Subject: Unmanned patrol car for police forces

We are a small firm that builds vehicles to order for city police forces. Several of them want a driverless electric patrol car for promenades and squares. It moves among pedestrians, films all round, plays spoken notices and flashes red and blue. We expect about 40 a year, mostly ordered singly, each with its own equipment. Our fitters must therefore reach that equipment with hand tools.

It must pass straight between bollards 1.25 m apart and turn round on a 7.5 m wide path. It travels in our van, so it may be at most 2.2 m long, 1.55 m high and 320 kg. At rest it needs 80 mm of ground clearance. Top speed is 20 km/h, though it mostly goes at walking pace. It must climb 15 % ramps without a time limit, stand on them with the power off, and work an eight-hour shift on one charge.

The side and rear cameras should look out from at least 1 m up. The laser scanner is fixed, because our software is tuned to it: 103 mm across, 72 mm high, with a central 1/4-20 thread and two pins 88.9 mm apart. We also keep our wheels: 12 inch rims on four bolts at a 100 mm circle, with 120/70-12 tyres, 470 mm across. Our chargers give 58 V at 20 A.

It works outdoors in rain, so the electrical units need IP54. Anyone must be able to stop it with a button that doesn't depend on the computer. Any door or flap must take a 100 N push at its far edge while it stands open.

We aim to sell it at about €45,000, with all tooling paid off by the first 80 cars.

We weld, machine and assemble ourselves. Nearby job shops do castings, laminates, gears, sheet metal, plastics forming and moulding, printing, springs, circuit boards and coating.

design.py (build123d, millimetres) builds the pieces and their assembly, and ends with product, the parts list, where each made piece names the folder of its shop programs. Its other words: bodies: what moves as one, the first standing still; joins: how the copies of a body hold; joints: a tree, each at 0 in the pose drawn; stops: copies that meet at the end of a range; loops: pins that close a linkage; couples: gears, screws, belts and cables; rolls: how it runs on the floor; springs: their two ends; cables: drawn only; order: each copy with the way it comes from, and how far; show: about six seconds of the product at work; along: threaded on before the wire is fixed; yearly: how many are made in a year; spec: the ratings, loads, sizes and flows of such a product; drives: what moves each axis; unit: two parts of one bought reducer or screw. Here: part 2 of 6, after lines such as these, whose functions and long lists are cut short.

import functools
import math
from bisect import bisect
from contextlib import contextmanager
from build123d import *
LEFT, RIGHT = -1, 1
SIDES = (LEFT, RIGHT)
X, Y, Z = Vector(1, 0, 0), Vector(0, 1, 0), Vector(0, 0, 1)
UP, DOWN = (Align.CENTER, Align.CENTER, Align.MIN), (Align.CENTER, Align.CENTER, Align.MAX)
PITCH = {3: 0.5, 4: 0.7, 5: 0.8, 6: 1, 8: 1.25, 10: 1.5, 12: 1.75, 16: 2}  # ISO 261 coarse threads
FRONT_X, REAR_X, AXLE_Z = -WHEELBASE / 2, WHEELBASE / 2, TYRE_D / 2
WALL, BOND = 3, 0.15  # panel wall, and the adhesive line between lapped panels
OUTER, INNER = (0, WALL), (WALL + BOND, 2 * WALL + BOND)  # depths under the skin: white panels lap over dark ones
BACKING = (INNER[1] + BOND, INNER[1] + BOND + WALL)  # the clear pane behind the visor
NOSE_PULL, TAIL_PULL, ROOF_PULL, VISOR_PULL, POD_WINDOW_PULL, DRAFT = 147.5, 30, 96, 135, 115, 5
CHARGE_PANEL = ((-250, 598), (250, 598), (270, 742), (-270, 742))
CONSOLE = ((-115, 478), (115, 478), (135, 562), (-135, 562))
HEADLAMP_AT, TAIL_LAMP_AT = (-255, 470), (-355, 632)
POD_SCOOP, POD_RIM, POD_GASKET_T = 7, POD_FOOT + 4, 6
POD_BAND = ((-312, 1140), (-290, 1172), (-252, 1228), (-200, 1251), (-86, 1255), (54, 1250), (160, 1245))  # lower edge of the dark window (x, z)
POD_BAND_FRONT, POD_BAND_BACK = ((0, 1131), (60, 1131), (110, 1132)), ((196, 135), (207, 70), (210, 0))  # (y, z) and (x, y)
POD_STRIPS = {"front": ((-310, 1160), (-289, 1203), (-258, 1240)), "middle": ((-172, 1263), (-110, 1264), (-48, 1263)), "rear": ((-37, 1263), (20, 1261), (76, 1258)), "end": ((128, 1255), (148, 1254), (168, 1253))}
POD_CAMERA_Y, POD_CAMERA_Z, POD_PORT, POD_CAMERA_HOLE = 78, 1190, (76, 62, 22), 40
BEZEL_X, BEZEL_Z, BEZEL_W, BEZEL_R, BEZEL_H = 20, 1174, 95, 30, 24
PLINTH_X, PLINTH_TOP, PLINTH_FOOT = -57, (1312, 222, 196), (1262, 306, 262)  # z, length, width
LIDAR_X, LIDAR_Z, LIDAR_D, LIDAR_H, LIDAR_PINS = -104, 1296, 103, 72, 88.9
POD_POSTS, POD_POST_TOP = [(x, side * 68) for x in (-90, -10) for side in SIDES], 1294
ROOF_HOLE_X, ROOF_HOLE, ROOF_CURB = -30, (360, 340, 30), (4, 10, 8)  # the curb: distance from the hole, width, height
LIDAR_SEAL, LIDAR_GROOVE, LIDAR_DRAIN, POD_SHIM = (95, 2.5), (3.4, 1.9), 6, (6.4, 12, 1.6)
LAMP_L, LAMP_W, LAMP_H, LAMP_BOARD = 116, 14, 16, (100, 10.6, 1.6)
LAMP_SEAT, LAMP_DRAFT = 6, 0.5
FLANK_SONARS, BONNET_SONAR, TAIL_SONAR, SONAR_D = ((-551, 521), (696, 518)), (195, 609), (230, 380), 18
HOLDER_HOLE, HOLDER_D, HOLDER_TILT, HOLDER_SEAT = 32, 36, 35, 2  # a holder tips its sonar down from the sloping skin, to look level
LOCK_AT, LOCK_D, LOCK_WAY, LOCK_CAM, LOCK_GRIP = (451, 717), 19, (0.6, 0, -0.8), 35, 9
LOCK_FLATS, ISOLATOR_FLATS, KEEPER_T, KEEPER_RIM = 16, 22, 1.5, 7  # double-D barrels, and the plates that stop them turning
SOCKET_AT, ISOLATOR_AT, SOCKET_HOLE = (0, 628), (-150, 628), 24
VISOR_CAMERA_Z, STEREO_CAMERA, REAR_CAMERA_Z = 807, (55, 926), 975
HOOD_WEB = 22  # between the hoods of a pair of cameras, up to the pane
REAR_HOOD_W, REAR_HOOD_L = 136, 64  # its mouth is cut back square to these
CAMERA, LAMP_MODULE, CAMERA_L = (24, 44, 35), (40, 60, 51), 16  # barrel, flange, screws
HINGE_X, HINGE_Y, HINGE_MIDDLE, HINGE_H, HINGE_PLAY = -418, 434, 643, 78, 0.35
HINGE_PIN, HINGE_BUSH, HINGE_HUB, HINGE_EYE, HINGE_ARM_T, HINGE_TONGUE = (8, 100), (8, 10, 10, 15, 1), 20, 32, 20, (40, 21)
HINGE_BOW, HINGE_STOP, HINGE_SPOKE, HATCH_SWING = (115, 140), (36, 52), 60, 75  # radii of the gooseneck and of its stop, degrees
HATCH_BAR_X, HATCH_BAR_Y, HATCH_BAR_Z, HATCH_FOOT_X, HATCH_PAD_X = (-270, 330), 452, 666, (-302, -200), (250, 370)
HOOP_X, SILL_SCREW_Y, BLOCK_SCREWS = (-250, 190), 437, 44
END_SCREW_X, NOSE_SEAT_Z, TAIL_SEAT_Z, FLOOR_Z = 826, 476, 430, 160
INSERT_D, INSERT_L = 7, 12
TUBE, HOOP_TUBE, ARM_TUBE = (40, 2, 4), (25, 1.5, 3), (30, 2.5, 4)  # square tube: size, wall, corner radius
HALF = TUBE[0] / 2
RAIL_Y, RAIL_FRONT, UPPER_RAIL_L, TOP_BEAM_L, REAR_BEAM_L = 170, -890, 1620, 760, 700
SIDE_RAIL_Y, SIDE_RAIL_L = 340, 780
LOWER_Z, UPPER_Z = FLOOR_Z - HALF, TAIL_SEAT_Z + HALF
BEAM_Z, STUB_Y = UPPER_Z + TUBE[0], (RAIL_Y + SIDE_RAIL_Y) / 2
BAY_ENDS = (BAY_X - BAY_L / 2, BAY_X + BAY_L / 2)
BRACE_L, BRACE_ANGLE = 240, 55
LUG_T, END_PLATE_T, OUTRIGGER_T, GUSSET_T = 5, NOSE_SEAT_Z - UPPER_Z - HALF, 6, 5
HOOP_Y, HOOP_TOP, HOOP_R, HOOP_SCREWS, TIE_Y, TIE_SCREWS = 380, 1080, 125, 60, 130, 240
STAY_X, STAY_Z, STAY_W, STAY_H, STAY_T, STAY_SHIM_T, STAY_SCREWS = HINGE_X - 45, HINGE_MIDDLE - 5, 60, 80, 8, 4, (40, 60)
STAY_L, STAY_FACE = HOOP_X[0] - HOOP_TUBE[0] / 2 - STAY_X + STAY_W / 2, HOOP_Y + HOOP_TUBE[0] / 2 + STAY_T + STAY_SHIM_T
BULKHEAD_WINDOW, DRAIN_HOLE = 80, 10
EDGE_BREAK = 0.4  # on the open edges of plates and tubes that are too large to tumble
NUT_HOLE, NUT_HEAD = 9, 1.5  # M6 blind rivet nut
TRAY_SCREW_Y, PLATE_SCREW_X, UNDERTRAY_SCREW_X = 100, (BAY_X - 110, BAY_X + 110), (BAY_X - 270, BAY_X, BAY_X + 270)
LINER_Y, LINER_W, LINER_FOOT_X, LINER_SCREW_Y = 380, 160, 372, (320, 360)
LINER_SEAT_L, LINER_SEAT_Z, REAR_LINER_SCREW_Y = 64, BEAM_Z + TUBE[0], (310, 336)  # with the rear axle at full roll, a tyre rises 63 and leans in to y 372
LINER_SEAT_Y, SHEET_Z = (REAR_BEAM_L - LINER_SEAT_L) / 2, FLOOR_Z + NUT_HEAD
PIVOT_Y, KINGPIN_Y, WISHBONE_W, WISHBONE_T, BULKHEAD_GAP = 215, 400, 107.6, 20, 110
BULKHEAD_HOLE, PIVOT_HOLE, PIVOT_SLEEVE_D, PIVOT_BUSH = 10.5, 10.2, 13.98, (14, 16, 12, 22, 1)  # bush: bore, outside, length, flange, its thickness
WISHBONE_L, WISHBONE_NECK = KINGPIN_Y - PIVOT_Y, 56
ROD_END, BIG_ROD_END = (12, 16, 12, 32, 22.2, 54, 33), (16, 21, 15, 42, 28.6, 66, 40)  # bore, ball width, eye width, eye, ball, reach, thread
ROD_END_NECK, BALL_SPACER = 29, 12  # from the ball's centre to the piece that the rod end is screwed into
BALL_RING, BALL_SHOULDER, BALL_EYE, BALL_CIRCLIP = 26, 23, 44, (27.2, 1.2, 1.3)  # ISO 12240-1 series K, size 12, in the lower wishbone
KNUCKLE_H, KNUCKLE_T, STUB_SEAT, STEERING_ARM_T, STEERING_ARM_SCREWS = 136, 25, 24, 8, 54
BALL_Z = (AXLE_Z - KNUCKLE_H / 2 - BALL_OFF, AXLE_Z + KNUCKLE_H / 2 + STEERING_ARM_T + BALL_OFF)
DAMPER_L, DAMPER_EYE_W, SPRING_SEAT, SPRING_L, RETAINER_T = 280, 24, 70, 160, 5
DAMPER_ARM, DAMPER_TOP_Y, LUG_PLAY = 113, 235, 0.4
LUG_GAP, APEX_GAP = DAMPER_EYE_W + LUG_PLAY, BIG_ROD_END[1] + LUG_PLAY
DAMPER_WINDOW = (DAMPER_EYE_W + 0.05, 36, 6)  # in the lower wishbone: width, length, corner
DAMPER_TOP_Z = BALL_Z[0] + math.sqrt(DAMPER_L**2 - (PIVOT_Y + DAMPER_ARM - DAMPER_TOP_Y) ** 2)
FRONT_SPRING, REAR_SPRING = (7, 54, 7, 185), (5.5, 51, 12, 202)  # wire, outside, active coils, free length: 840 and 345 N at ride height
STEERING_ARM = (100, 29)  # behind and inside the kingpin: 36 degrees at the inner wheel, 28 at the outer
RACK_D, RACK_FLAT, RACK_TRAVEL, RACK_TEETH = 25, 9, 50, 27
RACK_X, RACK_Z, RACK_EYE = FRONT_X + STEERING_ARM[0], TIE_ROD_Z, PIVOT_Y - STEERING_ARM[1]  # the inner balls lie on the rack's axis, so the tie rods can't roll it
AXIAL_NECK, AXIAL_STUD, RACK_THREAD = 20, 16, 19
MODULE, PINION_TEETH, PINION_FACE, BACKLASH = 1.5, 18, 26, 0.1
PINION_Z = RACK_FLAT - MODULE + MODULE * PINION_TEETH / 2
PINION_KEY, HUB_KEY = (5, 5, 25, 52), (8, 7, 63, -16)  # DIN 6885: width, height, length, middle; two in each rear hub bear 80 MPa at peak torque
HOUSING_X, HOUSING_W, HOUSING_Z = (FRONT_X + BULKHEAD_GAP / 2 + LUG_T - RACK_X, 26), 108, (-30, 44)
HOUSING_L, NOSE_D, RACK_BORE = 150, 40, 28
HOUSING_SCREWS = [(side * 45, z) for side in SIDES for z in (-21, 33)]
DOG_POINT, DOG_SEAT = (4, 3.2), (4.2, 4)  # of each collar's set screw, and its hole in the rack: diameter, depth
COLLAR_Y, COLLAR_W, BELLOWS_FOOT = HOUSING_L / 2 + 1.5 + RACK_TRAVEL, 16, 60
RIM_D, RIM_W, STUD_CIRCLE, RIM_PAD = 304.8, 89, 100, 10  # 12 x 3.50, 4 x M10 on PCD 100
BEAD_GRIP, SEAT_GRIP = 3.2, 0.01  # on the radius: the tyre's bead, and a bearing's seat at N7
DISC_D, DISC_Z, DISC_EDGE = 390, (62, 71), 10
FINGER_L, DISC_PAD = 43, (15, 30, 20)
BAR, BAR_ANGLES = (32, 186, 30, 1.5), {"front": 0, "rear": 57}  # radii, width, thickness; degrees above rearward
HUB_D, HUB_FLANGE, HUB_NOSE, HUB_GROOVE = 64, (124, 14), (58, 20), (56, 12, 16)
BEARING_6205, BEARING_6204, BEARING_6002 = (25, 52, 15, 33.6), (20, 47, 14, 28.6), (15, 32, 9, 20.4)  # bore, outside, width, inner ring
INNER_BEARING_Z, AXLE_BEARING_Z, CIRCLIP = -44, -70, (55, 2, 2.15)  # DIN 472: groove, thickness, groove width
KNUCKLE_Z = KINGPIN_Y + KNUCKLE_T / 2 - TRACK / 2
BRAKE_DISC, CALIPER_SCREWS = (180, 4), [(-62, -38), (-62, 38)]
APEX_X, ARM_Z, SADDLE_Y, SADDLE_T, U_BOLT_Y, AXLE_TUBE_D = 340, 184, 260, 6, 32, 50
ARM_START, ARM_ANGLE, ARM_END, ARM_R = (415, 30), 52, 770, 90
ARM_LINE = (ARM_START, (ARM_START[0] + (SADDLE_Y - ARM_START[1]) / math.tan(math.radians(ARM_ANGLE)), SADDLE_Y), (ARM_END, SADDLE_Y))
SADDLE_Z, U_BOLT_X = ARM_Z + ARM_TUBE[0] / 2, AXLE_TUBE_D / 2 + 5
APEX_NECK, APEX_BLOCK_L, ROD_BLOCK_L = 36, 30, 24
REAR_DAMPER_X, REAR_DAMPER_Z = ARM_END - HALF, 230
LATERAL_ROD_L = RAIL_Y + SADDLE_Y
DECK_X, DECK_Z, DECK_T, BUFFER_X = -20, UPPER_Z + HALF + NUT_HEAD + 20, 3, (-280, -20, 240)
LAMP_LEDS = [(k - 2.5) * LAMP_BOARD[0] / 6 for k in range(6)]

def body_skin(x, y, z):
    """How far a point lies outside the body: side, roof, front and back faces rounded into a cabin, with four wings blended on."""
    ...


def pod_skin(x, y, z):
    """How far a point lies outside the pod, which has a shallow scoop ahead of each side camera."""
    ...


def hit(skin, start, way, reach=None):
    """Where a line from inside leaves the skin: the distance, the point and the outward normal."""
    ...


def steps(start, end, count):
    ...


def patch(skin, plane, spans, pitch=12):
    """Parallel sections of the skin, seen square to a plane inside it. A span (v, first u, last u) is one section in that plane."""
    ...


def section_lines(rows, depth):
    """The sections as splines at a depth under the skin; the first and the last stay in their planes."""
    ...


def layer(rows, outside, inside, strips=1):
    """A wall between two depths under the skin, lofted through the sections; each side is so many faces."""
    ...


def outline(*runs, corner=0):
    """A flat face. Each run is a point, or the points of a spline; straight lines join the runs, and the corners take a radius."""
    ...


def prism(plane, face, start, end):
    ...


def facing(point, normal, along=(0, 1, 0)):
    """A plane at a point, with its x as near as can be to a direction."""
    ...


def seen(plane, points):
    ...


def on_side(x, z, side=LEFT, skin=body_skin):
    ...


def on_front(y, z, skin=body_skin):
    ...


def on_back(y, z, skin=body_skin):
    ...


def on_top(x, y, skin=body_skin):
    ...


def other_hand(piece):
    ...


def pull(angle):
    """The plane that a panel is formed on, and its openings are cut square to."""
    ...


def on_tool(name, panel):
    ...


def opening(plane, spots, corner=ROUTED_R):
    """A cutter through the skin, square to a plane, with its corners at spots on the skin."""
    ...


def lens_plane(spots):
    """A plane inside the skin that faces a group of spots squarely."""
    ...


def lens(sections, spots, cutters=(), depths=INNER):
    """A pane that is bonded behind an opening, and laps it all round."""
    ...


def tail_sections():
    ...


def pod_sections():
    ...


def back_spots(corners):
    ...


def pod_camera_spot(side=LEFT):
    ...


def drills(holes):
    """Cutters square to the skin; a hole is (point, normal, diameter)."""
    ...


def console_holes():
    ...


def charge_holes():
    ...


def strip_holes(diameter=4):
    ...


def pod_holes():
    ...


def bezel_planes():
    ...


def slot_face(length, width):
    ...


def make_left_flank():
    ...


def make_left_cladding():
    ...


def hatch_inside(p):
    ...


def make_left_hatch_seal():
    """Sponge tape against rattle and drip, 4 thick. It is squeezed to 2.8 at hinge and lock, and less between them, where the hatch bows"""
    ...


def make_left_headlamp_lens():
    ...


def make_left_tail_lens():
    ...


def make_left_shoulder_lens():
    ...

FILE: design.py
def make_charge_panel():
    return on_tool("Charge panel", lens(tail_sections, back_spots(CHARGE_PANEL), drills(charge_holes())))


def make_console():
    return on_tool("Console", lens(tail_sections, back_spots(CONSOLE), drills(console_holes())))


# ================================================================ pod
POD_WINDOW = (-BOND - WALL, -BOND)  # it lies on the housing


def make_pod_housing():
    with BuildPart() as part:
        add(layer(pod_sections(), *OUTER, strips=7))
        with Locations((0, 0, POD_RIM)):
            Box(800, 600, 250, align=UP, mode=Mode.INTERSECT)
        add(drills(pod_holes()), mode=Mode.SUBTRACT)
    return part.part


def port_plane(side):
    plane = pull(POD_WINDOW_PULL)
    return plane.shift_origin(plane.from_local_coords(seen(plane, [pod_camera_spot(side)[0]])[0])).offset(1140)


def port_outline(play=(0, 0)):
    return outline(*[(a * (POD_PORT[0] / 2 - play[0]), b * (POD_PORT[1] / 2 - play[1])) for a, b in ((-1, -1), (1, -1), (1, 1), (-1, 1))], corner=POD_PORT[2])


def pod_port(side):
    return prism(port_plane(side), port_outline(), 0, 260)


def make_pod_window():
    plane = pull(POD_WINDOW_PULL)
    half = [on_front(y, z, pod_skin) for y, z in POD_BAND_FRONT] + [on_side(x, z, RIGHT, pod_skin) for x, z in POD_BAND] + [on_top(x, y, pod_skin) for x, y in POD_BAND_BACK]
    edge = seen(plane, [p for p, _ in half])
    band = Edge.make_spline([Vector(p) for p in edge + [(-u, v) for u, v in edge[-2:0:-1]]], periodic=True)
    under_plinth = [on_top(PLINTH_X + a * 95, b * 90, pod_skin) for a, b in ((-1, -1), (1, -1), (1, 1), (-1, 1))]
    with BuildPart() as part:
        add(layer(pod_sections(), *POD_WINDOW))
        add(prism(plane, Face(Wire([band])), 1020, 1400), mode=Mode.INTERSECT)
        add([*map(pod_port, SIDES), opening(plane, under_plinth, 60), *drills(strip_holes())], mode=Mode.SUBTRACT)
    return on_tool("Pod window", part.part)


@functools.cache
def make_left_camera_window():
    """It lies flush in its port, whose top and bottom are cut aslant and so take more play."""
    port, plane = port_plane(LEFT), lens_plane([pod_camera_spot()])
    mid_wall = lambda *point: pod_skin(*point) + sum(POD_WINDOW) / 2
    edge = [hit(mid_wall, tuple(port.from_local_coords(p)), tuple(port.z_dir))[1] for p in port_outline((0.8, 1.7)).outer_wire().positions(steps(0, 1, 41)[:-1])]
    with BuildPart() as part:
        add(layer(pod_sections()[:26], *POD_WINDOW))
        add(prism(plane, Face(Wire([Edge.make_spline([Vector(p) for p in seen(plane, edge)], periodic=True)])), 0, 200), mode=Mode.INTERSECT)
    return on_tool("Left camera window", part.part)


@functools.cache
def light_strip(name):
    """A length of flexible LED strip, as it lies on the pod's window."""
    path = Edge.make_spline([Vector(p) for p in POD_STRIPS[name]])
    spots = [on_side(p.X, p.Y, LEFT, pod_skin) for p in path.positions(steps(0, 1, 13))]
    with BuildPart() as part:
        sections = []
        for k, (p, n) in enumerate(spots):
            ahead = spots[min(k + 1, 12)][0] - spots[max(k - 1, 0)][0]
            sections.append(Wire.make_rect(3, 11, Plane(p + n * (1.55 - POD_WINDOW[0]), n, ahead - n * ahead.dot(n))))
        add(Solid.make_loft(sections))
        for p, n in spots[1::2] if path.length > 60 else spots[3::6]:
            add(Solid.make_cone(4.5, 3, 2.5, Plane(p + n * (2 - POD_WINDOW[0]), z_dir=n)))
    return part.part


def make_pod_gasket():
    """The pod squeezes it by a third"""
    rim = [hit(pod_skin, (0, 0, POD_RIM), (math.cos(a), math.sin(a), 0))[1:] for a in steps(0, 2 * math.pi, 73)[:-1]]
    outer, inner = (Wire([Edge.make_spline([Vector(p.X - n.X * depth, p.Y - n.Y * depth) for p, n in rim], periodic=True)]) for depth in (-1, 10))
    with BuildPart() as part:
        extrude(Face(outer, [inner]), POD_GASKET_T, (0, 0, 1))
    return part.part


def make_roof_curb():
    """An upstand round the hole in the roof, for water that gets past the pod's gasket"""
    (length, width, corner), (off, wide, height) = ROOF_HOLE, ROOF_CURB
    with BuildPart() as part:
        with BuildSketch():
            for out, mode in ((off + wide, Mode.ADD), (off, Mode.SUBTRACT)):
                RectangleRounded(length + 2 * out, width + 2 * out, corner + out, mode=mode)
        extrude(amount=height)
    return part.part


def skin_face(plane, width, height, depth, skin=body_skin):
    """The skin at a depth, over a rectangle on a plane inside it."""
    sections = patch(skin, plane, [(v, -width / 2, width / 2) for v in (-height / 2, height / 2)], 8)
    return Shell.make_loft([Wire([line]) for line in section_lines(sections, depth)]).face()


def beyond(plane, width, height, depth, skin=body_skin, way=1):
    """All that lies outside the skin there, or inside it: this shapes the face by which a fitting is bonded."""
    return Solid.extrude(skin_face(plane, width, height, depth, skin), plane.z_dir * 120 * way)


def make_plinth():
    def mound(inset):
        return Solid.make_loft([Pos(PLINTH_X, 0, z - inset) * RectangleRounded(length - 2 * inset, width - 2 * inset, 0.42 * width - inset).wire() for z, length, width in (PLINTH_FOOT, PLINTH_TOP)])

    outside, inside = mound(0), mound(4)
    drain = facing((LIDAR_X - LIDAR_D / 2 - 0.2, 0, LIDAR_Z + LIDAR_DRAIN / 2 - 1), (-1, 0, -0.05))  # from the lidar's well out to the front
    with BuildPart() as part:
        add(outside)
        fillet(part.edges().group_by(Axis.Z)[-1], 12)
        add(inside, mode=Mode.SUBTRACT)
        with BuildSketch(Plane.XY.offset(LIDAR_Z - 4)), Locations((LIDAR_X, 0)):
            Circle(LIDAR_D / 2 + 4)
        extrude(amount=PLINTH_TOP[0] - LIDAR_Z + 2)
        with BuildSketch(Plane.XY.offset(POD_POST_TOP)), Locations(POD_POSTS):
            Circle(9)
        extrude(amount=PLINTH_TOP[0] - POD_POST_TOP - 2)
        add(Solid.make_cylinder(LIDAR_DRAIN / 2 + 3, 60, drain) & outside)
        add(Solid.make_cylinder(LIDAR_DRAIN / 2, 70, drain), mode=Mode.SUBTRACT)
        with BuildSketch(Plane.XY.offset(LIDAR_Z)), Locations((LIDAR_X, 0)):  # an O-ring keeps the well's water from plug and screw
            Circle(LIDAR_SEAL[0] / 2 + LIDAR_GROOVE[0])
            Circle(LIDAR_SEAL[0] / 2, mode=Mode.SUBTRACT)
        extrude(amount=-LIDAR_GROOVE[1], mode=Mode.SUBTRACT)
        with Locations((LIDAR_X, 0, LIDAR_Z)):
            Cylinder(LIDAR_D / 2 + 1, 30, align=UP, mode=Mode.SUBTRACT)
            with GridLocations(0, LIDAR_PINS, 1, 2):
                Cylinder(1.9, 3, align=UP)
            Cylinder(3.5, 10, mode=Mode.SUBTRACT)  # 1/4-20 UNC screw
            with Locations((32, 0)):
                Cylinder(8, 10, mode=Mode.SUBTRACT)  # lidar plug
        with Locations([(x, y, POD_POST_TOP) for x, y in POD_POSTS]):
            Cylinder(INSERT_D / 2, INSERT_L + 2, align=UP, mode=Mode.SUBTRACT)
        add(beyond(Plane((PLINTH_X, 0, 1200)), 330, 290, POD_WINDOW[0] - BOND / 2, pod_skin, -1), mode=Mode.SUBTRACT)
    return part.part


def camera_seat(place, sizes=CAMERA):
    """Bore and two pilot holes for a camera or lamp, in the part being built."""
    with Locations(place):
        Cylinder(sizes[0] / 2 + 0.4, 120, align=UP, mode=Mode.SUBTRACT)
        with GridLocations(sizes[2], 0, 2, 1):
            Cylinder(1.15, 9, align=UP, mode=Mode.SUBTRACT)


def bezel(plane):
    with BuildPart() as part:
        with BuildSketch(plane.offset(-10)):
            RectangleRounded(BEZEL_W, BEZEL_W, BEZEL_R)
        with BuildSketch(plane.offset(BEZEL_H / 2)):
            RectangleRounded(BEZEL_W, BEZEL_W, BEZEL_R)
        with BuildSketch(plane.offset(BEZEL_H / 2 + 3)):
            RectangleRounded(BEZEL_W - 8, BEZEL_W - 8, BEZEL_R - 4)
        loft(ruled=True)
        with BuildSketch(plane.offset(BEZEL_H / 2 + 3)):
            RectangleRounded(BEZEL_W - 22, BEZEL_W - 22, BEZEL_R - 10)
        with BuildSketch(plane.offset(BEZEL_H)):
            RectangleRounded(46, 46, 20)
        loft(ruled=True)
        with Locations(plane.offset(BEZEL_H - CAMERA_L)):
            Cylinder(CAMERA[1] / 2 + 2, 30, align=DOWN, mode=Mode.SUBTRACT)
        camera_seat(plane.offset(BEZEL_H - CAMERA_L))
        add(beyond(plane.offset(-60), BEZEL_W + 20, BEZEL_W + 20, -BOND / 2, pod_skin, -1), mode=Mode.SUBTRACT)
    return part.part


@functools.cache
def make_left_bezel():
    return bezel(bezel_planes()[0])


def make_rear_bezel():
    return bezel(bezel_planes()[2])


# ================================================================ bonded fittings
@functools.cache
def hooded():
    """The flange of each camera and lamp that looks through a pane."""
    ahead = lambda y, z, skin=body_skin: facing(on_front(y, z, skin)[0], (-1, 0, 0)).offset(-36)
    return {"visor": [ahead(0, VISOR_CAMERA_Z)], "stereo": [ahead(side * STEREO_CAMERA[0], STEREO_CAMERA[1]) for side in SIDES],
            "rear": [facing(on_back(0, REAR_CAMERA_Z)[0], (1, 0, 0)).offset(-50)], "pod": [ahead(side * POD_CAMERA_Y, POD_CAMERA_Z, pod_skin).offset(5) for side in SIDES],
            "headlamp": [ahead(*HEADLAMP_AT).offset(-20)], "tail lamp": [facing(on_back(*TAIL_LAMP_AT)[0], (1, 0, 0)).offset(-56)]}


def flared(place, d, start, end, flare):
    """A round tube's outside or inside, which widens to both sides by that slope."""
    return Solid.make_loft([place.offset(z) * slot_face(d + 1 + 2 * flare * (z - start), d).outer_wire() for z in (start, end)], ruled=True)


def hood(name, length, flare, depth=INNER[1], skin=body_skin, sizes=CAMERA):
    """It shuts out reflections behind the pane, and widens so that a camera sees 110 degrees or more."""
    places, d, floor = hooded()[name], sizes[1] + 2, CAMERA_L - 4
    middle, span = facing((places[0].origin + places[-1].origin) / 2, places[0].z_dir), (places[0].origin - places[-1].origin).length
    outsides, insides = ([flared(place, width, start, length, flare) for place in places] for width, start in ((d, floor - 1), (d - 10, floor)))
    with BuildPart() as part:
        add([*outsides, *(prism(place, slot_face(d + 1, d), 0, floor - 1) for place in places)])
        if span:
            with Locations(middle):
                Box(span, HOOD_WEB, length, align=UP)
        for place in places:
            camera_seat(place, sizes)
        add(insides, mode=Mode.SUBTRACT)
        add(beyond(middle.offset(-20), span + d + 2 * flare * (length - floor) + 24, d + 24, depth + BOND / 2, skin), mode=Mode.SUBTRACT)
    return part.part


def make_visor_hood():
    return hood("visor", 44, 1, BACKING[1])


def make_stereo_hood():
    return hood("stereo", 38, 1, BACKING[1])


def make_rear_hood():
    """Its lower lip and both corners end blunt, where the sloping window would run them out to a feather edge."""
    blank = hood("rear", REAR_HOOD_L, 1.2)
    with BuildPart() as part:
        add(blank)
        for side in SIDES:
            split(bisect_by=Plane(Y * side * REAR_HOOD_W / 2, z_dir=Y * -side))
    return part.part


def make_pod_hood():
    return hood("pod", 44, 0.6, WALL, pod_skin)


@functools.cache
def make_left_headlamp_hood():
    return hood("headlamp", 100, 0, sizes=LAMP_MODULE)


@functools.cache
def make_left_tail_lamp_hood():
    return hood("tail lamp", 100, 0, sizes=LAMP_MODULE)


SONAR_SEAT = Pos(0, 0, HOLDER_SEAT) * Rot(0, HOLDER_TILT, 0)


@functools.cache
def make_flank_sonar_holder():
    """A plug for the panel, whose x points down the skin; the sonar's seat is half sunk in it and half proud."""
    with BuildPart() as part:
        with Locations(SONAR_SEAT):
            Cylinder(12.5, 30, align=DOWN)
        round_bar(HOLDER_D - 3, 0, 20, mode=Mode.INTERSECT)
        turn((0, -10), (HOLDER_HOLE / 2 - 1, -10), (HOLDER_HOLE / 2 - BOND, -9), (HOLDER_HOLE / 2 - BOND, 0), (HOLDER_D / 2, 0), (HOLDER_D / 2, 0.8), (HOLDER_D / 2 - 1, 1.5), (0, 1.5))
        with Locations(SONAR_SEAT):
            Cylinder(11.75, 30, align=UP, mode=Mode.SUBTRACT)
            Cylinder(SONAR_D / 2 + 0.1, 60, mode=Mode.SUBTRACT)
    return part.part


def make_bonnet_sonar_holder():
    return make_flank_sonar_holder()


def body_seats():
    """Where the body stands on the frame; each plane's x points at the panel."""
    sills = [Plane((x, side * SILL_SCREW_Y, FLOOR_Z), (0, side, 0)) for side in SIDES for x in HOOP_X]
    return sills + [Plane((-END_SCREW_X, 0, NOSE_SEAT_Z), (-1, 0, 0)), Plane((END_SCREW_X, 0, TAIL_SEAT_Z), (1, 0, 0))]


def mounting_block(seat, depth):
    with BuildPart() as part:
        with BuildSketch(seat), Locations((36, 0)):
            RectangleRounded(100, BLOCK_SCREWS + 46, 8)
        extrude(amount=26)
        with Locations(seat), GridLocations(0, BLOCK_SCREWS, 1, 2):
            Cylinder(INSERT_D / 2, INSERT_L + 4, align=UP, mode=Mode.SUBTRACT)
        add(beyond(facing(seat.offset(13).origin - seat.x_dir * 40, seat.x_dir, seat.y_dir), 120, 56, depth + BOND), mode=Mode.SUBTRACT)
    return part.part


@functools.cache
def make_left_front_block():
    return mounting_block(body_seats()[0], INNER[1])


@functools.cache
def make_left_rear_block():
    return mounting_block(body_seats()[1], INNER[1])


def make_nose_block():
    return mounting_block(body_seats()[4], WALL)


def make_tail_block():
    return mounting_block(body_seats()[5], WALL)


SPOKE_W = HINGE_BOW[1] - HINGE_BOW[0]


@functools.cache
def make_left_hinge_bracket():
    """It is bonded to the flank and screwed to a stay of the front hoop, which takes the hatch's weight and a push against the stop."""
    back, front, face = STAY_X - HINGE_X - STAY_W / 2, STAY_X - HINGE_X + STAY_W / 2, HINGE_Y - STAY_FACE
    heel, toe = (tuple(Vector(radius, -SPOKE_W / 2).rotate(Axis.Z, HINGE_SPOKE - HATCH_SWING))[:2] for radius in HINGE_STOP)
    middle, room = Plane((HINGE_X, -HINGE_Y, HINGE_MIDDLE)), HINGE_EYE / 2 + 2
    with BuildPart() as part:
        with BuildSketch(middle):
            add(outline((back, -70), (toe[0], -70), toe, (14, 13), (front, face), (back, face)))
            with Locations((STAY_X - HINGE_X, 0)):
                RectangleRounded(38, 22, 6, mode=Mode.SUBTRACT)
            Circle(HINGE_PIN[0] / 2 + 0.02, mode=Mode.SUBTRACT)
        extrude(amount=HINGE_PIN[1] / 2, both=True)
        chamfer(part.edges().group_by(Axis.Z)[0].sort_by(Axis.Y)[-1], 6)  # leads it past the stay
        with BuildSketch(middle):
            add(outline((-room, -room), (10, -room), heel, toe, (60, 0), (60, 50), (-room, 50)))
        extrude(amount=HINGE_H / 2 + HINGE_BUSH[4] + HINGE_PLAY, both=True, mode=Mode.SUBTRACT)
        with Locations(Plane((STAY_X, -STAY_FACE, HINGE_MIDDLE), X, -Y)), GridLocations(*STAY_SCREWS, 2, 2):
            Cylinder(INSERT_D / 2, INSERT_L + 4, align=UP, mode=Mode.SUBTRACT)
        add(beyond(facing((HINGE_X - 14, -350, HINGE_MIDDLE), -Y, X), 150, 130, INNER[1] + BOND / 2), mode=Mode.SUBTRACT)
    return part.part


def make_hinge_arm():
    """A gooseneck that swings round the edge of the hatch's opening, until its spoke meets the bracket. Its tongue is welded into the hatch bar."""
    (inner, outer), (tongue_l, tongue_w), half = HINGE_BOW, HINGE_TONGUE, HOOP_TUBE[0] / 2
    ray, shoulder, bar = Vector(2 * outer, 0).rotate(Axis.Z, HINGE_SPOKE), HATCH_BAR_X[0] - HINGE_X, HINGE_Y - HATCH_BAR_Y
    spoke = outer - SPOKE_W / 2
    with BuildPart() as part:
        with BuildSketch():
            Circle(outer)
            Circle(inner, mode=Mode.SUBTRACT)
            Polygon((0, 0), (200, 0), (200, ray.Y), (ray.X, ray.Y), align=None, mode=Mode.INTERSECT)
            with Locations(ray.normalized() * spoke / 2):
                SlotCenterToCenter(spoke, SPOKE_W, HINGE_SPOKE)
            Polygon((inner, 0), (inner, bar - half), (shoulder, bar - half), (shoulder, bar + half), (outer, 0), align=None)
            fillet(vertices().sort_by_distance(Vector(inner, -SPOKE_W / 2).rotate(Axis.Z, HINGE_SPOKE))[0], 15)
            with Locations((shoulder + tongue_l / 2 - 5, bar)):
                RectangleRounded(tongue_l + 10, tongue_w, 4)
            Circle(HINGE_EYE / 2)
            Circle(HINGE_HUB / 2 + 0.1, mode=Mode.SUBTRACT)
        extrude(amount=HINGE_ARM_T)
    return part.part


def make_hinge_hub():
    return ring(HINGE_BUSH[1], HINGE_HUB, HINGE_H)


def bar_saddle(ends, cover, play, end_play):
    """A block on the inside of the hatch, with a seat for the bar; it reaches that far past the bar's middle."""
    with BuildPart() as part:
        with BuildSketch(Plane((sum(ends) / 2, cover - HATCH_BAR_Y, HATCH_BAR_Z), X, -Y)):
            RectangleRounded(ends[1] - ends[0], 40, 6)
        extrude(amount=60)
        with Locations((sum(HATCH_BAR_X) / 2, -HATCH_BAR_Y, HATCH_BAR_Z)):
            Box(HATCH_BAR_X[1] - HATCH_BAR_X[0] + 2 * end_play, HOOP_TUBE[0] + 2 * play, HOOP_TUBE[0] + 2 * play, mode=Mode.SUBTRACT)
        add(beyond(facing((sum(ends) / 2, -350, HATCH_BAR_Z), -Y, X), 150, 100, lambda p: hatch_inside(p) + BOND), mode=Mode.SUBTRACT)
    return part.part


@functools.cache
def make_left_hatch_foot():
    """It is bonded to the hatch near the hinge, and to the bar."""
    return bar_saddle(HATCH_FOOT_X, 6, BOND, 40)


@functools.cache
def make_left_hatch_pad():
    """It is bonded to the hatch near the lock. The bar slides in it, as the hatch grows 1.7 more than the bar in the sun."""
    return bar_saddle(HATCH_PAD_X, HOOP_TUBE[0] / 2 + 5, 0.3, 4)


@functools.cache
def make_red_lamp_lens():
    """A moulded bar of six lenses, with the lamp board bonded on a ledge close under them."""
    with BuildPart() as part:
        with BuildSketch():
            SlotOverall(LAMP_L, LAMP_W)
        extrude(amount=-LAMP_H, taper=-LAMP_DRAFT)
        for x in LAMP_LEDS:
            with BuildSketch(Plane.XZ):
                add(outline((x, 0), ((x + 6, 0), (x + 3.2, 1.5), (x, 2))))
            revolve(axis=Axis((x, 0, 0), Z))
        for width, depth in ((LAMP_BOARD[1] - 1.4, 2), (LAMP_BOARD[1] + 0.4, LAMP_SEAT)):
            with BuildSketch(Plane.XY.offset(-depth)):
                SlotOverall(LAMP_L - LAMP_W + width, width)
            extrude(amount=-LAMP_H, taper=-LAMP_DRAFT, mode=Mode.SUBTRACT)
        fillet(part.edges().filter_by_position(Axis.Z, -2.1, -1.9), 0.8)
    return part.part


def make_blue_lamp_lens():
    return make_red_lamp_lens()


def make_right_flank():
    return other_hand(make_left_flank())


def make_right_cladding():
    return other_hand(make_left_cladding())


def make_right_hatch_seal():
    return other_hand(make_left_hatch_seal())


def make_right_headlamp_lens():
    return other_hand(make_left_headlamp_lens())


def make_right_tail_lens():
    return other_hand(make_left_tail_lens())


def make_right_shoulder_lens():
    return other_hand(make_left_shoulder_lens())


def make_right_camera_window():
    return other_hand(make_left_camera_window())


def make_right_headlamp_hood():
    return other_hand(make_left_headlamp_hood())


def make_right_tail_lamp_hood():
    return other_hand(make_left_tail_lamp_hood())


def make_right_bezel():
    return other_hand(make_left_bezel())


def make_right_front_block():
    return other_hand(make_left_front_block())


def make_right_rear_block():
    return other_hand(make_left_rear_block())


def make_right_hinge_bracket():
    return other_hand(make_left_hinge_bracket())


def make_right_hatch_pad():
    return other_hand(make_left_hatch_pad())


def make_right_hatch_foot():
    return other_hand(make_left_hatch_foot())


# ================================================================ stock shapes
def tube_section(section):
    size, wall, corner = section
    with BuildSketch(mode=Mode.PRIVATE) as sketch:
        RectangleRounded(size, size, corner)
        RectangleRounded(size - 2 * wall, size - 2 * wall, corner - wall, mode=Mode.SUBTRACT)
    return sketch.face()


def square_tube(length, holes=(), section=TUBE, mitres=(0, 0)):
    """A tube along x. A hole is (x, 1 for the top wall or -1 for the bottom, diameter)."""
    with BuildPart() as part:
        extrude(Plane.YZ * tube_section(section), length / 2 + section[0], both=True)
        for end, angle in zip(SIDES, mitres):
            split(bisect_by=Plane((end * length / 2, 0, 0), z_dir=Vector(1, 0, -math.tan(math.radians(angle))) * -end))
        for x, wall, d in holes:
            with Locations((x, 0, wall * section[0] / 2)):
                Cylinder(d / 2, 4 * section[1], mode=Mode.SUBTRACT)
    return part.part


def swept(section, points, radii):
    """A section drawn along a line in side view, with a bend at each corner."""
    with BuildPart(mode=Mode.PRIVATE) as part:
        with BuildLine(Plane.XZ) as line:
            FilletPolyline(*points, radius=radii)
        (x, z), (next_x, next_z) = points[:2]
        sweep(Plane((x, 0, z), (0, 1, 0), (next_x - x, 0, next_z - z)) * section, Wire(line.line.edges()))
    return part.part


def folded(sheet, holes):
    """Folded sheet. A hole is (point on the sheet, axis, diameter)."""
    points, thickness, radii, width = sheet
    strip = swept(Face.make_rect(width, thickness), points, [radius + thickness / 2 for radius in radii])
    with BuildPart() as part:
        add(strip)
        add([Solid.make_cylinder(d / 2, 12, Plane(point, z_dir=axis).offset(-6)) for point, axis, d in holes], mode=Mode.SUBTRACT)
    return part.part


def plate(thickness, corners, holes=(), edge_break=0, open_hole=0):
    """A flat piece on z = 0. A corner is (x, y, radius), a hole (x, y, diameter). An edge break runs round the outline and the holes of the open size."""
    with BuildPart() as part:
        with BuildSketch():
            add(outline(*(corner[:2] for corner in corners)))
            for x, y, radius in corners:
                if radius:
                    fillet(vertices().sort_by_distance((x, y, 0))[0], radius)
            for x, y, d in holes:
                with Locations((x, y)):
                    Circle(d / 2, mode=Mode.SUBTRACT)
        extrude(amount=thickness)
        if edge_break:
            sides = part.faces().filter_by(Plane.XY)
            rims = [wire.edge() for face in sides for wire in face.inner_wires() if math.isclose(2 * wire.edge().radius, open_hole)]
            chamfer([edge for face in sides for edge in face.outer_wire().edges()] + rims, edge_break)
    return part.part


def about_x(half):
    return [*half, *((x, -y, radius) for x, y, radius in half[::-1])]


def about_y(half):
    return [*half, *((-x, y, radius) for x, y, radius in half[::-1])]


def oblong(length, width, radius):
    return about_x([(length / 2, width / 2, radius), (-length / 2, width / 2, radius)])


def grid(length, width, middle=(0, 0)):
    return [(middle[0] + a * length / 2, middle[1] + b * width / 2) for a in SIDES for b in (SIDES if width else (0,))]


def turn(*profile, mode=Mode.ADD):
    """Revolves a profile of (radius, z) in the part being built."""
    revolve(Plane.XZ * outline(*profile), Axis.Z, mode=mode)


def turned(*profile):
    with BuildPart() as part:
        turn(*profile)
    return part.part


def ring(bore, outside, length, start=0):
    return turned((bore / 2, start), (outside / 2, start), (outside / 2, start + length), (bore / 2, start + length))


def round_bar(d, start, end, spots=((0, 0),), mode=Mode.ADD):
    """Cylinders along z, in the part being built."""
    with Locations([(*tuple(spot)[:2], min(start, end)) for spot in spots]):
        Cylinder(d / 2, abs(end - start), align=UP, mode=mode)


def hexagon(flats, start, end, mode=Mode.ADD):
    add(prism(Plane.XY, Face(Wire.make_polygon(circle_of(flats / math.cos(math.pi / 6), 6))), start, end), mode=mode)


def circle_of(d, count, first=0):
    return [Vector(d / 2, 0).rotate(Axis.Z, first + 360 * k / count) for k in range(count)]


def keyway(key, shaft_d, sides=(1,)):
    """The seats of keys on those x sides of a shaft, in the part being built."""
    width, height, length, middle = key
    add([prism(Plane((0, 0, middle), Z, X * side), slot_face(length, width), key_floor(key, shaft_d), shaft_d) for side in sides], mode=Mode.SUBTRACT)


def key_floor(key, shaft_d):
    return shaft_d / 2 - (key[1] + 1) / 2


def hub_keyway(key, shaft_d, count=1):
    with PolarLocations(0, count):
        Box(key_floor(key, shaft_d) + key[1] + 0.3, key[0], 400, align=(Align.MIN, Align.CENTER, Align.CENTER), mode=Mode.SUBTRACT)


# ================================================================ frame
VENT = [(0, 1, 5)]


def make_lower_rail():
    return square_tube(BAY_ENDS[1] - HALF - RAIL_FRONT)


def make_side_rail():
    return square_tube(SIDE_RAIL_L, [(x, 1, NUT_HOLE) for x in (*PLATE_SCREW_X, -LINER_FOOT_X, LINER_FOOT_X)] + [(x, -1, NUT_HOLE) for x in UNDERTRAY_SCREW_X])


def make_cross_member():
    return square_tube(2 * (SIDE_RAIL_Y - HALF), [(side * y, wall, NUT_HOLE) for side in SIDES for y, wall in ((TRAY_SCREW_Y, -1), (STUB_Y, 1))])


def make_rail_tie():
    return square_tube(2 * (RAIL_Y - HALF), [(side * TRAY_SCREW_Y, 1, NUT_HOLE) for side in SIDES])


def make_side_tie():
    return square_tube(SIDE_RAIL_Y - RAIL_Y - TUBE[0], [(0, 1, NUT_HOLE)])


def make_post():
    return square_tube(UPPER_Z - HALF - FLOOR_Z, VENT)


def make_brace():
    return square_tube(BRACE_L, VENT, mitres=(BRACE_ANGLE, BRACE_ANGLE - 90))


def make_upper_rail():
    return square_tube(UPPER_RAIL_L, [(x, 1, NUT_HOLE) for x in BUFFER_X])


def make_top_beam():
    return square_tube(TOP_BEAM_L, [(side * y, 1, NUT_HOLE) for side in SIDES for y in LINER_SCREW_Y])


def make_rear_beam():
    return square_tube(REAR_BEAM_L)


def make_liner_seat():
    return square_tube(LINER_SEAT_L, [(y - LINER_SEAT_Y, 1, NUT_HOLE) for y in REAR_LINER_SCREW_Y])


def make_bulkhead():
    """Seen along the car: it stands on the lower rails, and carries the upper ones, the wishbones and the rack."""
    rail, ear, under = RAIL_Y + HALF, PIVOT_Y + 16, UPPER_Z - HALF
    half = [(rail, FLOOR_Z, 0), (rail, BALL_Z[0] - 20, 0), (ear, BALL_Z[0] - 20, 15), (ear, BALL_Z[0] + 20, 20), (rail - 5, 215, 30), (rail - 5, 270, 30), (ear, BALL_Z[1] - 18, 20), (ear, BALL_Z[1] + 14, 20), (rail - 5, 385, 30), (rail - 5, under, 0)]
    pivots = [(side * PIVOT_Y, z, BULKHEAD_HOLE) for side in SIDES for z in BALL_Z]
    windows = [(side * 115, z, BULKHEAD_WINDOW) for side in SIDES for z in (230, 350)] + [(0, 360, BULKHEAD_WINDOW)]
    return plate(LUG_T, about_y(half), pivots + windows + [(y, RACK_Z + z, 9) for y, z in HOUSING_SCREWS], EDGE_BREAK, BULKHEAD_WINDOW)


def make_front_damper_lug():
    rail, beam = RAIL_Y + HALF - DAMPER_TOP_Y, BEAM_Z - HALF - DAMPER_TOP_Z
    return plate(LUG_T, [(rail, beam, 0), (rail, beam - 36, 0), (14, -30, 13), (30, beam, 0)], [(0, 0, 10.3)])


def make_rear_damper_lug():
    beam, top = REAR_X + HALF - REAR_DAMPER_X, BEAM_Z + HALF - REAR_DAMPER_Z - DAMPER_L
    return plate(LUG_T, [(beam, top - 36, 0), (15, -10, 13), (15, 15, 14), (beam - 30, 15, 5), (beam - 30, top, 0), (beam, top, 0)], [(0, 0, 10.3)])


def make_apex_lug():
    beam, top = BAY_ENDS[1] + HALF - APEX_X, FLOOR_Z - ARM_Z
    return plate(LUG_T, [(beam, top - 36, 0), (22, -12, 20), (22, 22, 20), (-18, 22, 20), (beam, top, 0)], [(0, 0, 16.3)])


def make_end_plate():
    return plate(END_PLATE_T, about_x([(12, 45, 6), (-20, RAIL_Y + 12, 6), (-52, RAIL_Y + 12, 6)]), [(0, side * BLOCK_SCREWS / 2, 7.5) for side in SIDES])


def make_outrigger():
    rail, tip = SIDE_RAIL_Y + HALF - HOOP_Y, SILL_SCREW_Y - HOOP_Y
    return plate(OUTRIGGER_T, about_y([(55, rail, 0), (36, tip + 15, 10)]), [(*spot, 9) for spot in grid(HOOP_SCREWS, 0)] + [(*spot, 7.5) for spot in grid(BLOCK_SCREWS, 0, (0, tip))])

HOOP_LINE = ((-HOOP_Y, FLOOR_Z + LUG_T), (-HOOP_Y, HOOP_TOP - HOOP_TUBE[0] / 2), (HOOP_Y, HOOP_TOP - HOOP_TUBE[0] / 2), (HOOP_Y, FLOOR_Z + LUG_T))


def make_hoop():
    return swept(tube_section(HOOP_TUBE), HOOP_LINE, HOOP_R)


def make_hoop_foot():
    return plate(LUG_T, oblong(HOOP_SCREWS + 26, 38, 8), [(*spot, 9) for spot in grid(HOOP_SCREWS, 0)] + [(0, 0, 8)])


def make_hoop_tie():
    return square_tube(HOOP_X[1] - HOOP_X[0] - HOOP_TUBE[0], [(end * TIE_SCREWS / 2, wall, d) for end in SIDES for wall, d in ((1, 6.8), (-1, 12))], HOOP_TUBE)


def make_hinge_stay():
    return square_tube(STAY_L, section=HOOP_TUBE)


def stay_plate(thickness):
    return plate(thickness, oblong(STAY_W, STAY_H, 5), [(*spot, 7.5) for spot in grid(*STAY_SCREWS)])


def make_stay_plate():
    return stay_plate(STAY_T)


def make_stay_shim():
    """It fills the room that the shell needs to pass the stay; it is cut in thicknesses from 2 to 6, and chosen to suit."""
    return stay_plate(STAY_SHIM_T)


def make_hatch_bar():
    return square_tube(HATCH_BAR_X[1] - HATCH_BAR_X[0], section=HOOP_TUBE)


def keeper_plate(d, flats):
    with BuildPart() as part:
        with BuildSketch():
            Circle(d / 2 + 0.1)
            Rectangle(flats + 0.2, 2 * d, mode=Mode.INTERSECT)
        cut_out = extrude(amount=KEEPER_T, mode=Mode.PRIVATE)
        round_bar(d + 2 * KEEPER_RIM, 0, KEEPER_T)
        add(cut_out, mode=Mode.SUBTRACT)
    return part.part


def make_lock_keeper():
    """It has the cam lock's standard cut-out, 19.2 x 16.2."""
    return keeper_plate(LOCK_D, LOCK_FLATS)


def make_isolator_keeper():
    return keeper_plate(SOCKET_HOLE, ISOLATOR_FLATS)


# ================================================================ suspension and steering
def wishbone(*tip, slot=()):
    """Its pivot lies on x and its tip toward +y; a slot may lengthen the fork."""
    wide, leg = WISHBONE_W / 2, 22
    half = [*slot, (wide - leg, 76, 25), (wide - leg, -15, 3), (wide, -15, 1), (wide, 72, 30), (WISHBONE_NECK / 2, 101, 8), *tip]
    blank = plate(WISHBONE_T, about_y(half))
    with BuildPart() as part:
        add(Pos(0, 0, -WISHBONE_T / 2) * blank)
        Cylinder(PIVOT_BUSH[1] / 2, 2 * WISHBONE_W, rotation=(0, 90, 0), mode=Mode.SUBTRACT)
    return part.part


def make_wishbone():
    """The upper one, which carries no weight; the spring passes through its fork, and its rod end sets the camber."""
    tip = WISHBONE_L - ROD_END_NECK
    blank = wishbone((WISHBONE_NECK / 2, 126, 10), (12, tip, 2), slot=[(LUG_GAP / 2, DAMPER_ARM + 18, 6), (LUG_GAP / 2, 96, 6)])
    with BuildPart() as part:
        add(blank)
        with Locations((0, tip)):
            Cylinder(ROD_END[0] / 2, 60, rotation=(90, 0, 0), mode=Mode.SUBTRACT)
    return part.part


def make_lower_wishbone():
    """A web ties its legs, and the screw clamps the damper's ball in a milled window. The corner's weight presses the spherical bearing up against a shoulder, and a circlip holds it in rebound."""
    blank, half = wishbone((WISHBONE_NECK / 2, 150, 30), (BALL_EYE / 2, WISHBONE_L + BALL_EYE / 2, BALL_EYE / 2)), ROD_END[2] / 2
    with BuildPart() as part:
        add(blank)
        with BuildSketch(), Locations((0, DAMPER_ARM)):
            RectangleRounded(*DAMPER_WINDOW)
        extrude(amount=WISHBONE_T / 2, both=True, mode=Mode.SUBTRACT)
        with Locations((0, DAMPER_ARM)):
            Cylinder(PIVOT_HOLE / 2, 2 * WISHBONE_W, rotation=(0, 90, 0), mode=Mode.SUBTRACT)
        for d, start, end in ((BALL_SHOULDER, 0, WISHBONE_T), (BALL_RING - 2 * SEAT_GRIP, -WISHBONE_T, half), (BALL_CIRCLIP[0], -half - BALL_CIRCLIP[2], -half)):
            round_bar(d, start, end, [(0, WISHBONE_L)], Mode.SUBTRACT)
    return part.part


def make_pivot_sleeve():
    """The pivot screw clamps it between the bulkheads, and the wishbone's bushes turn on it."""
    return ring(PIVOT_HOLE, PIVOT_SLEEVE_D, BULKHEAD_GAP)


KINGPIN_DEPTH, ARM_SCREW_DEPTH = 30, 15


def make_knuckle():
    """The kingpin lies on y and the stub axle on z; the ears carry the caliper."""
    top = KNUCKLE_H / 2
    corners = [(18, -top, 5), (28, 20, 30), (38, 45, 10), (38, top, 3), (-38, top, 3), (-74, 50, 10), (-74, 26, 10), (-40, 14, 10), (-40, -14, 10), (-74, -26, 10), (-74, -50, 10), (-18, -top, 5)]
    blank = plate(KNUCKLE_T, corners, [(0, 0, STUB_SEAT)] + [(*spot, 8.5) for spot in CALIPER_SCREWS])
    with BuildPart() as part:
        add(Pos(0, 0, -KNUCKLE_T / 2) * blank)
        with Locations((0, top), (0, -top)):
            Cylinder(ROD_END[0] / 2, 2 * (KINGPIN_DEPTH + 3 * PITCH[12]), rotation=(90, 0, 0), mode=Mode.SUBTRACT)
        with Locations(grid(STEERING_ARM_SCREWS, 0, (0, top))):
            Cylinder(4, 2 * (ARM_SCREW_DEPTH + 3 * PITCH[8]), rotation=(90, 0, 0), mode=Mode.SUBTRACT)
    return part.part


def make_steering_arm():
    x, y = STEERING_ARM
    corners = [(-40, -14, 10), (45, -14, 40), (x + 16, y - 12, 13), (x + 16, y + 16, 15), (x - 12, y + 16, 15), (35, 14, 40), (-40, 14, 10)]
    return plate(STEERING_ARM_T, corners, [(0, 0, 12.3), (x, y, 12.3)] + [(*spot, 8.5) for spot in grid(STEERING_ARM_SCREWS, 0)])


BALL_SPACER_LINE = ((6.1, 0), (8.2, 0), (8.5, 0.3), (8.5, BALL_SPACER - 3), (7.6, BALL_SPACER), (6.1, BALL_SPACER))


def make_ball_spacer():
    return turned(*BALL_SPACER_LINE)


def coil_spring(spring):
    wire, outside, _, _ = spring
    return ring(outside - 2 * wire, outside, SPRING_L)


def make_front_spring():
    return coil_spring(FRONT_SPRING)


def make_rear_spring():
    return coil_spring(REAR_SPRING)


LINK_D, LINK_THREAD = 20, 28


def tapped_bar(d, length, size, depth):
    with BuildPart() as part:
        round_bar(d, 0, length)
        round_bar(size, 0, depth + 3 * PITCH[size], mode=Mode.SUBTRACT)
        round_bar(size, length - depth - 3 * PITCH[size], length, mode=Mode.SUBTRACT)
    return part.part


def make_tie_rod():
    return tapped_bar(LINK_D, WISHBONE_L - 2 * ROD_END_NECK, ROD_END[0], LINK_THREAD)


def make_lateral_rod():
    return tapped_bar(LINK_D, LATERAL_ROD_L - 2 * ROD_END_NECK, ROD_END[0], LINK_THREAD)


RACK_L, RACK_PITCH = 2 * (RACK_EYE - AXIAL_NECK), math.pi * MODULE
DOG_SEATS = [(0, side * (COLLAR_Y + COLLAR_W / 2)) for side in SIDES]


def make_rack():
    """It lies on y, teeth up."""
    flank, pitch_line = math.tan(math.radians(20)), RACK_FLAT - MODULE
    with BuildPart() as part:
        Cylinder(RACK_D / 2, RACK_L, rotation=(90, 0, 0))
        with Locations((0, 0, RACK_FLAT)):
            Box(RACK_D, (RACK_TEETH + 1) * RACK_PITCH, 10, align=UP, mode=Mode.SUBTRACT)
        with BuildSketch(Plane.YZ), GridLocations(RACK_PITCH, 0, RACK_TEETH, 1):
            Polygon(*[(hand * (RACK_PITCH / 4 + rise * flank), pitch_line + rise) for hand, rise in ((-1, 2), (-1, -1.25 * MODULE), (1, -1.25 * MODULE), (1, 2))], align=None)
        extrude(amount=RACK_D, both=True, mode=Mode.SUBTRACT)
        with GridLocations(0, RACK_L, 1, 2):
            Cylinder(ROD_END[0] / 2, 2 * (RACK_THREAD + 3 * PITCH[12]), rotation=(90, 0, 0), mode=Mode.SUBTRACT)
        round_bar(DOG_SEAT[0], RACK_D / 2 - DOG_SEAT[1], RACK_D, DOG_SEATS, Mode.SUBTRACT)
    return part.part


PINION_TIP, PINION_SEAT = MODULE * (PINION_TEETH / 2 + 1), PINION_FACE / 2 + 1
PINION_END, JOURNAL = PINION_SEAT + BEARING_6002[2], 15.012 / 2  # 15 m5
PINION_LINE = ((0, -PINION_END), (7, -PINION_END), (JOURNAL, 0.5 - PINION_END), (JOURNAL, -PINION_SEAT), (9.5, -PINION_SEAT), (9.5, -PINION_FACE / 2), (PINION_TIP, -PINION_FACE / 2), (PINION_TIP, PINION_FACE / 2),
               (9.5, PINION_FACE / 2), (9.5, PINION_SEAT), (JOURNAL, PINION_SEAT), (JOURNAL, PINION_END + 1), (6.99, PINION_END + 2), (6.99, 69.5), (6.5, 70), (0, 70))


def make_pinion():
    pitch, root = MODULE * PINION_TEETH / 2, MODULE * (PINION_TEETH / 2 - 1.25)
    base = pitch * math.cos(math.radians(20))
    involute = lambda r: math.degrees(math.tan(math.acos(base / r)) - math.acos(base / r))
    half_gap = 90 / PINION_TEETH + math.degrees(BACKLASH / 2 / pitch) - involute(pitch)
    flank = [tuple(Vector(r, 0).rotate(Axis.Z, half_gap + involute(r)))[:2] for r in steps(base, PINION_TIP + 0.3, 7)]
    gap = outline((root, 0.5), (root + 0.4, flank[0][1]), flank, [(x, -y) for x, y in flank[::-1]], (root + 0.4, -flank[0][1]), (root, -0.5))
    with BuildPart() as part:
        turn(*PINION_LINE)
        with BuildSketch(), PolarLocations(0, PINION_TEETH):
            add(gap)
        extrude(amount=PINION_FACE / 2, both=True, mode=Mode.SUBTRACT)
        keyway(PINION_KEY, 14)
    return part.part


def make_rack_housing():
    """The rack lies on y; the pinion crosses above it."""
    with BuildPart() as part:
        with Locations((HOUSING_X[0], 0, HOUSING_Z[0])):
            Box(HOUSING_X[1] - HOUSING_X[0], HOUSING_W, HOUSING_Z[1] - HOUSING_Z[0], align=(Align.MIN, Align.CENTER, Align.MIN))
        Cylinder(NOSE_D / 2, HOUSING_L, rotation=(90, 0, 0))
        Cylinder(RACK_BORE / 2, HOUSING_L, rotation=(90, 0, 0), mode=Mode.SUBTRACT)
        for d, floor, spots in ((BEARING_6002[1] - 2 * SEAT_GRIP, -PINION_END, [(0, PINION_Z)]), (25, HOUSING_X[0], [(0, PINION_Z)]), (8.5, HOUSING_X[0], HOUSING_SCREWS)):
            with BuildSketch(Plane.YZ.offset(floor)), Locations(spots):
                Circle(d / 2)
            extrude(amount=100, mode=Mode.SUBTRACT)
    return part.part


SHAFT_END, OUTER_BEARING_Z, BEARING_SHOULDER = 46, HUB_NOSE[1] - BEARING_6204[2], INNER_BEARING_Z + BEARING_6205[2]
STUB_END = KNUCKLE_Z - KNUCKLE_T - 26
STUB_LINE = ((0, STUB_END), (6.5, STUB_END), (8, STUB_END + 1.5), (8, STUB_END + 27), (STUB_SEAT / 2 - 0.5, STUB_END + 27), (STUB_SEAT / 2 - 0.01, STUB_END + 27.5), (STUB_SEAT / 2 - 0.01, KNUCKLE_Z), (16, KNUCKLE_Z), (16, INNER_BEARING_Z),
             (12.5, INNER_BEARING_Z), (12.5, BEARING_SHOULDER - 2), (10, BEARING_SHOULDER - 0.5), (10, HUB_NOSE[1] - 1.5), (9.5, HUB_NOSE[1] - 1), (8, HUB_NOSE[1] - 1), (8, SHAFT_END - 1.5), (6.5, SHAFT_END), (0, SHAFT_END))
HUB_OUTSIDE = ((HUB_D / 2, -HUB_FLANGE[1]), (HUB_FLANGE[0] / 2 - 1, -HUB_FLANGE[1]), (HUB_FLANGE[0] / 2, 1 - HUB_FLANGE[1]), (HUB_FLANGE[0] / 2, -1), (HUB_FLANGE[0] / 2 - 1, 0), (HUB_NOSE[0] / 2, 0),
               (HUB_NOSE[0] / 2, HUB_NOSE[1] - 2), (HUB_NOSE[0] / 2 - 1, HUB_NOSE[1]))
HUB_BACK, SMALL_SEAT, LARGE_SEAT = INNER_BEARING_Z - 7, BEARING_6204[1] / 2 - SEAT_GRIP, BEARING_6205[1] / 2 - SEAT_GRIP
FRONT_HUB_LINE = ((HUB_D / 2 - 1, HUB_BACK), (HUB_D / 2, HUB_BACK + 1), *HUB_OUTSIDE)
FRONT_HUB_BORE = ((SMALL_SEAT, HUB_NOSE[1]), (SMALL_SEAT, BEARING_SHOULDER + 0.5), (23.8, BEARING_SHOULDER), (LARGE_SEAT, BEARING_SHOULDER), (LARGE_SEAT, HUB_BACK + 1), (26.5, HUB_BACK))
AXLE_SHOULDER = AXLE_BEARING_Z + BEARING_6205[2]
REAR_HUB_LINE = ((17, AXLE_SHOULDER), (18, AXLE_SHOULDER + 1), (18, -46), (24, -40), (24, -21), (HUB_D / 2 - 1, -21), (HUB_D / 2, -20), *HUB_OUTSIDE)
REAR_HUB_BORE = ((12.5, HUB_NOSE[1]), (12.5, AXLE_SHOULDER + 0.5), (13, AXLE_SHOULDER))
SLEEVE_L = OUTER_BEARING_Z - BEARING_SHOULDER
SLEEVE_LINE = ((10.1, 0), (15.7, 0), (16, 0.3), (16, SLEEVE_L - 6), (14, SLEEVE_L - 4), (14, SLEEVE_L - 0.3), (13.7, SLEEVE_L), (10.1, SLEEVE_L))  # abutments: 32 at the 6205, 28 at the 6204


def make_stub_axle():
    return turned(*STUB_LINE)


def make_bearing_sleeve():
    return turned(*SLEEVE_LINE)


def snap_groove():
    d, start, end = HUB_GROOVE
    turn((d / 2, start), (d, start), (d, end), (d / 2, end), mode=Mode.SUBTRACT)


def make_front_hub():
    with BuildPart() as part:
        turn(*FRONT_HUB_LINE, *FRONT_HUB_BORE)
        snap_groove()
        round_bar(CIRCLIP[0], INNER_BEARING_Z - CIRCLIP[2], INNER_BEARING_Z, mode=Mode.SUBTRACT)
        round_bar(10, -HUB_FLANGE[1], 0, circle_of(STUD_CIRCLE, 4, 45), Mode.SUBTRACT)
    return part.part


def make_rear_hub():
    with BuildPart() as part:
        turn(*REAR_HUB_LINE, *REAR_HUB_BORE)
        snap_groove()
        hub_keyway(HUB_KEY, 25, 2)
        round_bar(10, -HUB_FLANGE[1], 0, circle_of(STUD_CIRCLE, 4, 45), Mode.SUBTRACT)
    return part.part


def make_trailing_arm():
    return swept(tube_section(ARM_TUBE), ARM_LINE, ARM_R)


def tapped_block(length, size):
    with BuildPart() as part:
        Box(ARM_TUBE[0], ARM_TUBE[0], length, align=UP)
        round_bar(size, 0, length, mode=Mode.SUBTRACT)
    return part.part


def make_apex_block():
    return tapped_block(APEX_BLOCK_L, BIG_ROD_END[0])


def make_rod_block():
    return tapped_block(ROD_BLOCK_L, ROD_END[0])


def make_gusset():
    return plate(GUSSET_T, about_x([(APEX_NECK + 6, 9, 3), (130, 108, 6), (142, 98, 6), (122, 40, 30)]))


def make_saddle():
    return plate(SADDLE_T, about_x([(ARM_END + 20 - REAR_X, 26, 6), (46, 47, 12), (-46, 47, 12)]), [(*spot, 11) for spot in grid(2 * U_BOLT_X, 2 * U_BOLT_Y)])


def make_saddle_lug():
    foot = SADDLE_Z + SADDLE_T - REAR_DAMPER_Z
    return plate(LUG_T, about_y([(19, foot, 0), (14, 15, 13)]), [(0, 0, 10.3)])


# ================================================================ wheel discs
def dish(inset, foot):
    """The wheel disc's outer face, or a face that far inside it, down to a level."""
    with BuildPart(mode=Mode.PRIVATE) as part:
        with Locations((0, 0, foot)):
            Cone(DISC_D / 2 - inset + 0.1 * (DISC_Z[0] - foot), DISC_D / 2 - inset - 0.1 * (DISC_Z[1] - inset - DISC_Z[0]), DISC_Z[1] - inset - foot, align=UP)
        fillet(part.edges().group_by(Axis.Z)[-1], DISC_EDGE - inset)
    return part.part


def make_wheel_disc():
    outside, inside = dish(0, 50), dish(WALL, 50)
    with BuildPart() as part:
        add(outside)
        add(inside, mode=Mode.SUBTRACT)
        split(bisect_by=Plane.XY.offset(DISC_Z[0]))
    return part.part


def make_disc_bar():
    inner, outer, width, thickness = BAR
    return plate(thickness, about_x([(outer, width / 2, 2), (inner, width / 2, width / 2 - 1)]))


def make_disc_carrier():
    """A flanged sleeve round the axle nut, whose six fingers snap into the hub's groove: 55 N on, and 135 N off over their 45 degree ramps"""
    bore, tip, back = HUB_NOSE[0] / 2 + 0.2, RIM_PAD + 0.5, DISC_Z[1] - WALL
    _, start, end = HUB_GROOVE
    barb = (bore, end + 0.2), (bore - 1, end - 0.8), (bore - 1, end - 1.3), (bore, start)
    with BuildPart() as part:
        turn((bore, tip), (bore + 3.5, tip), (bore + 4.5, back - 8), (bore + 9, back - 3), (60, back - 3), (60, back), (bore, back), *barb)
        with Locations((0, 0, tip)), PolarLocations(bore, 6):
            Box(12, 10, 2 * FINGER_L - 10, mode=Mode.SUBTRACT)
            with Locations((0, 0, FINGER_L - 5)):
                Cylinder(5, 12, rotation=(0, 90, 0), mode=Mode.SUBTRACT)
    return part.part


def make_disc_pad():
    """It presses on the rim's flange, so that the disc neither wobbles nor slips; drawn squeezed from 28"""
    return plate(DISC_PAD[2], oblong(*DISC_PAD[:2], 0))
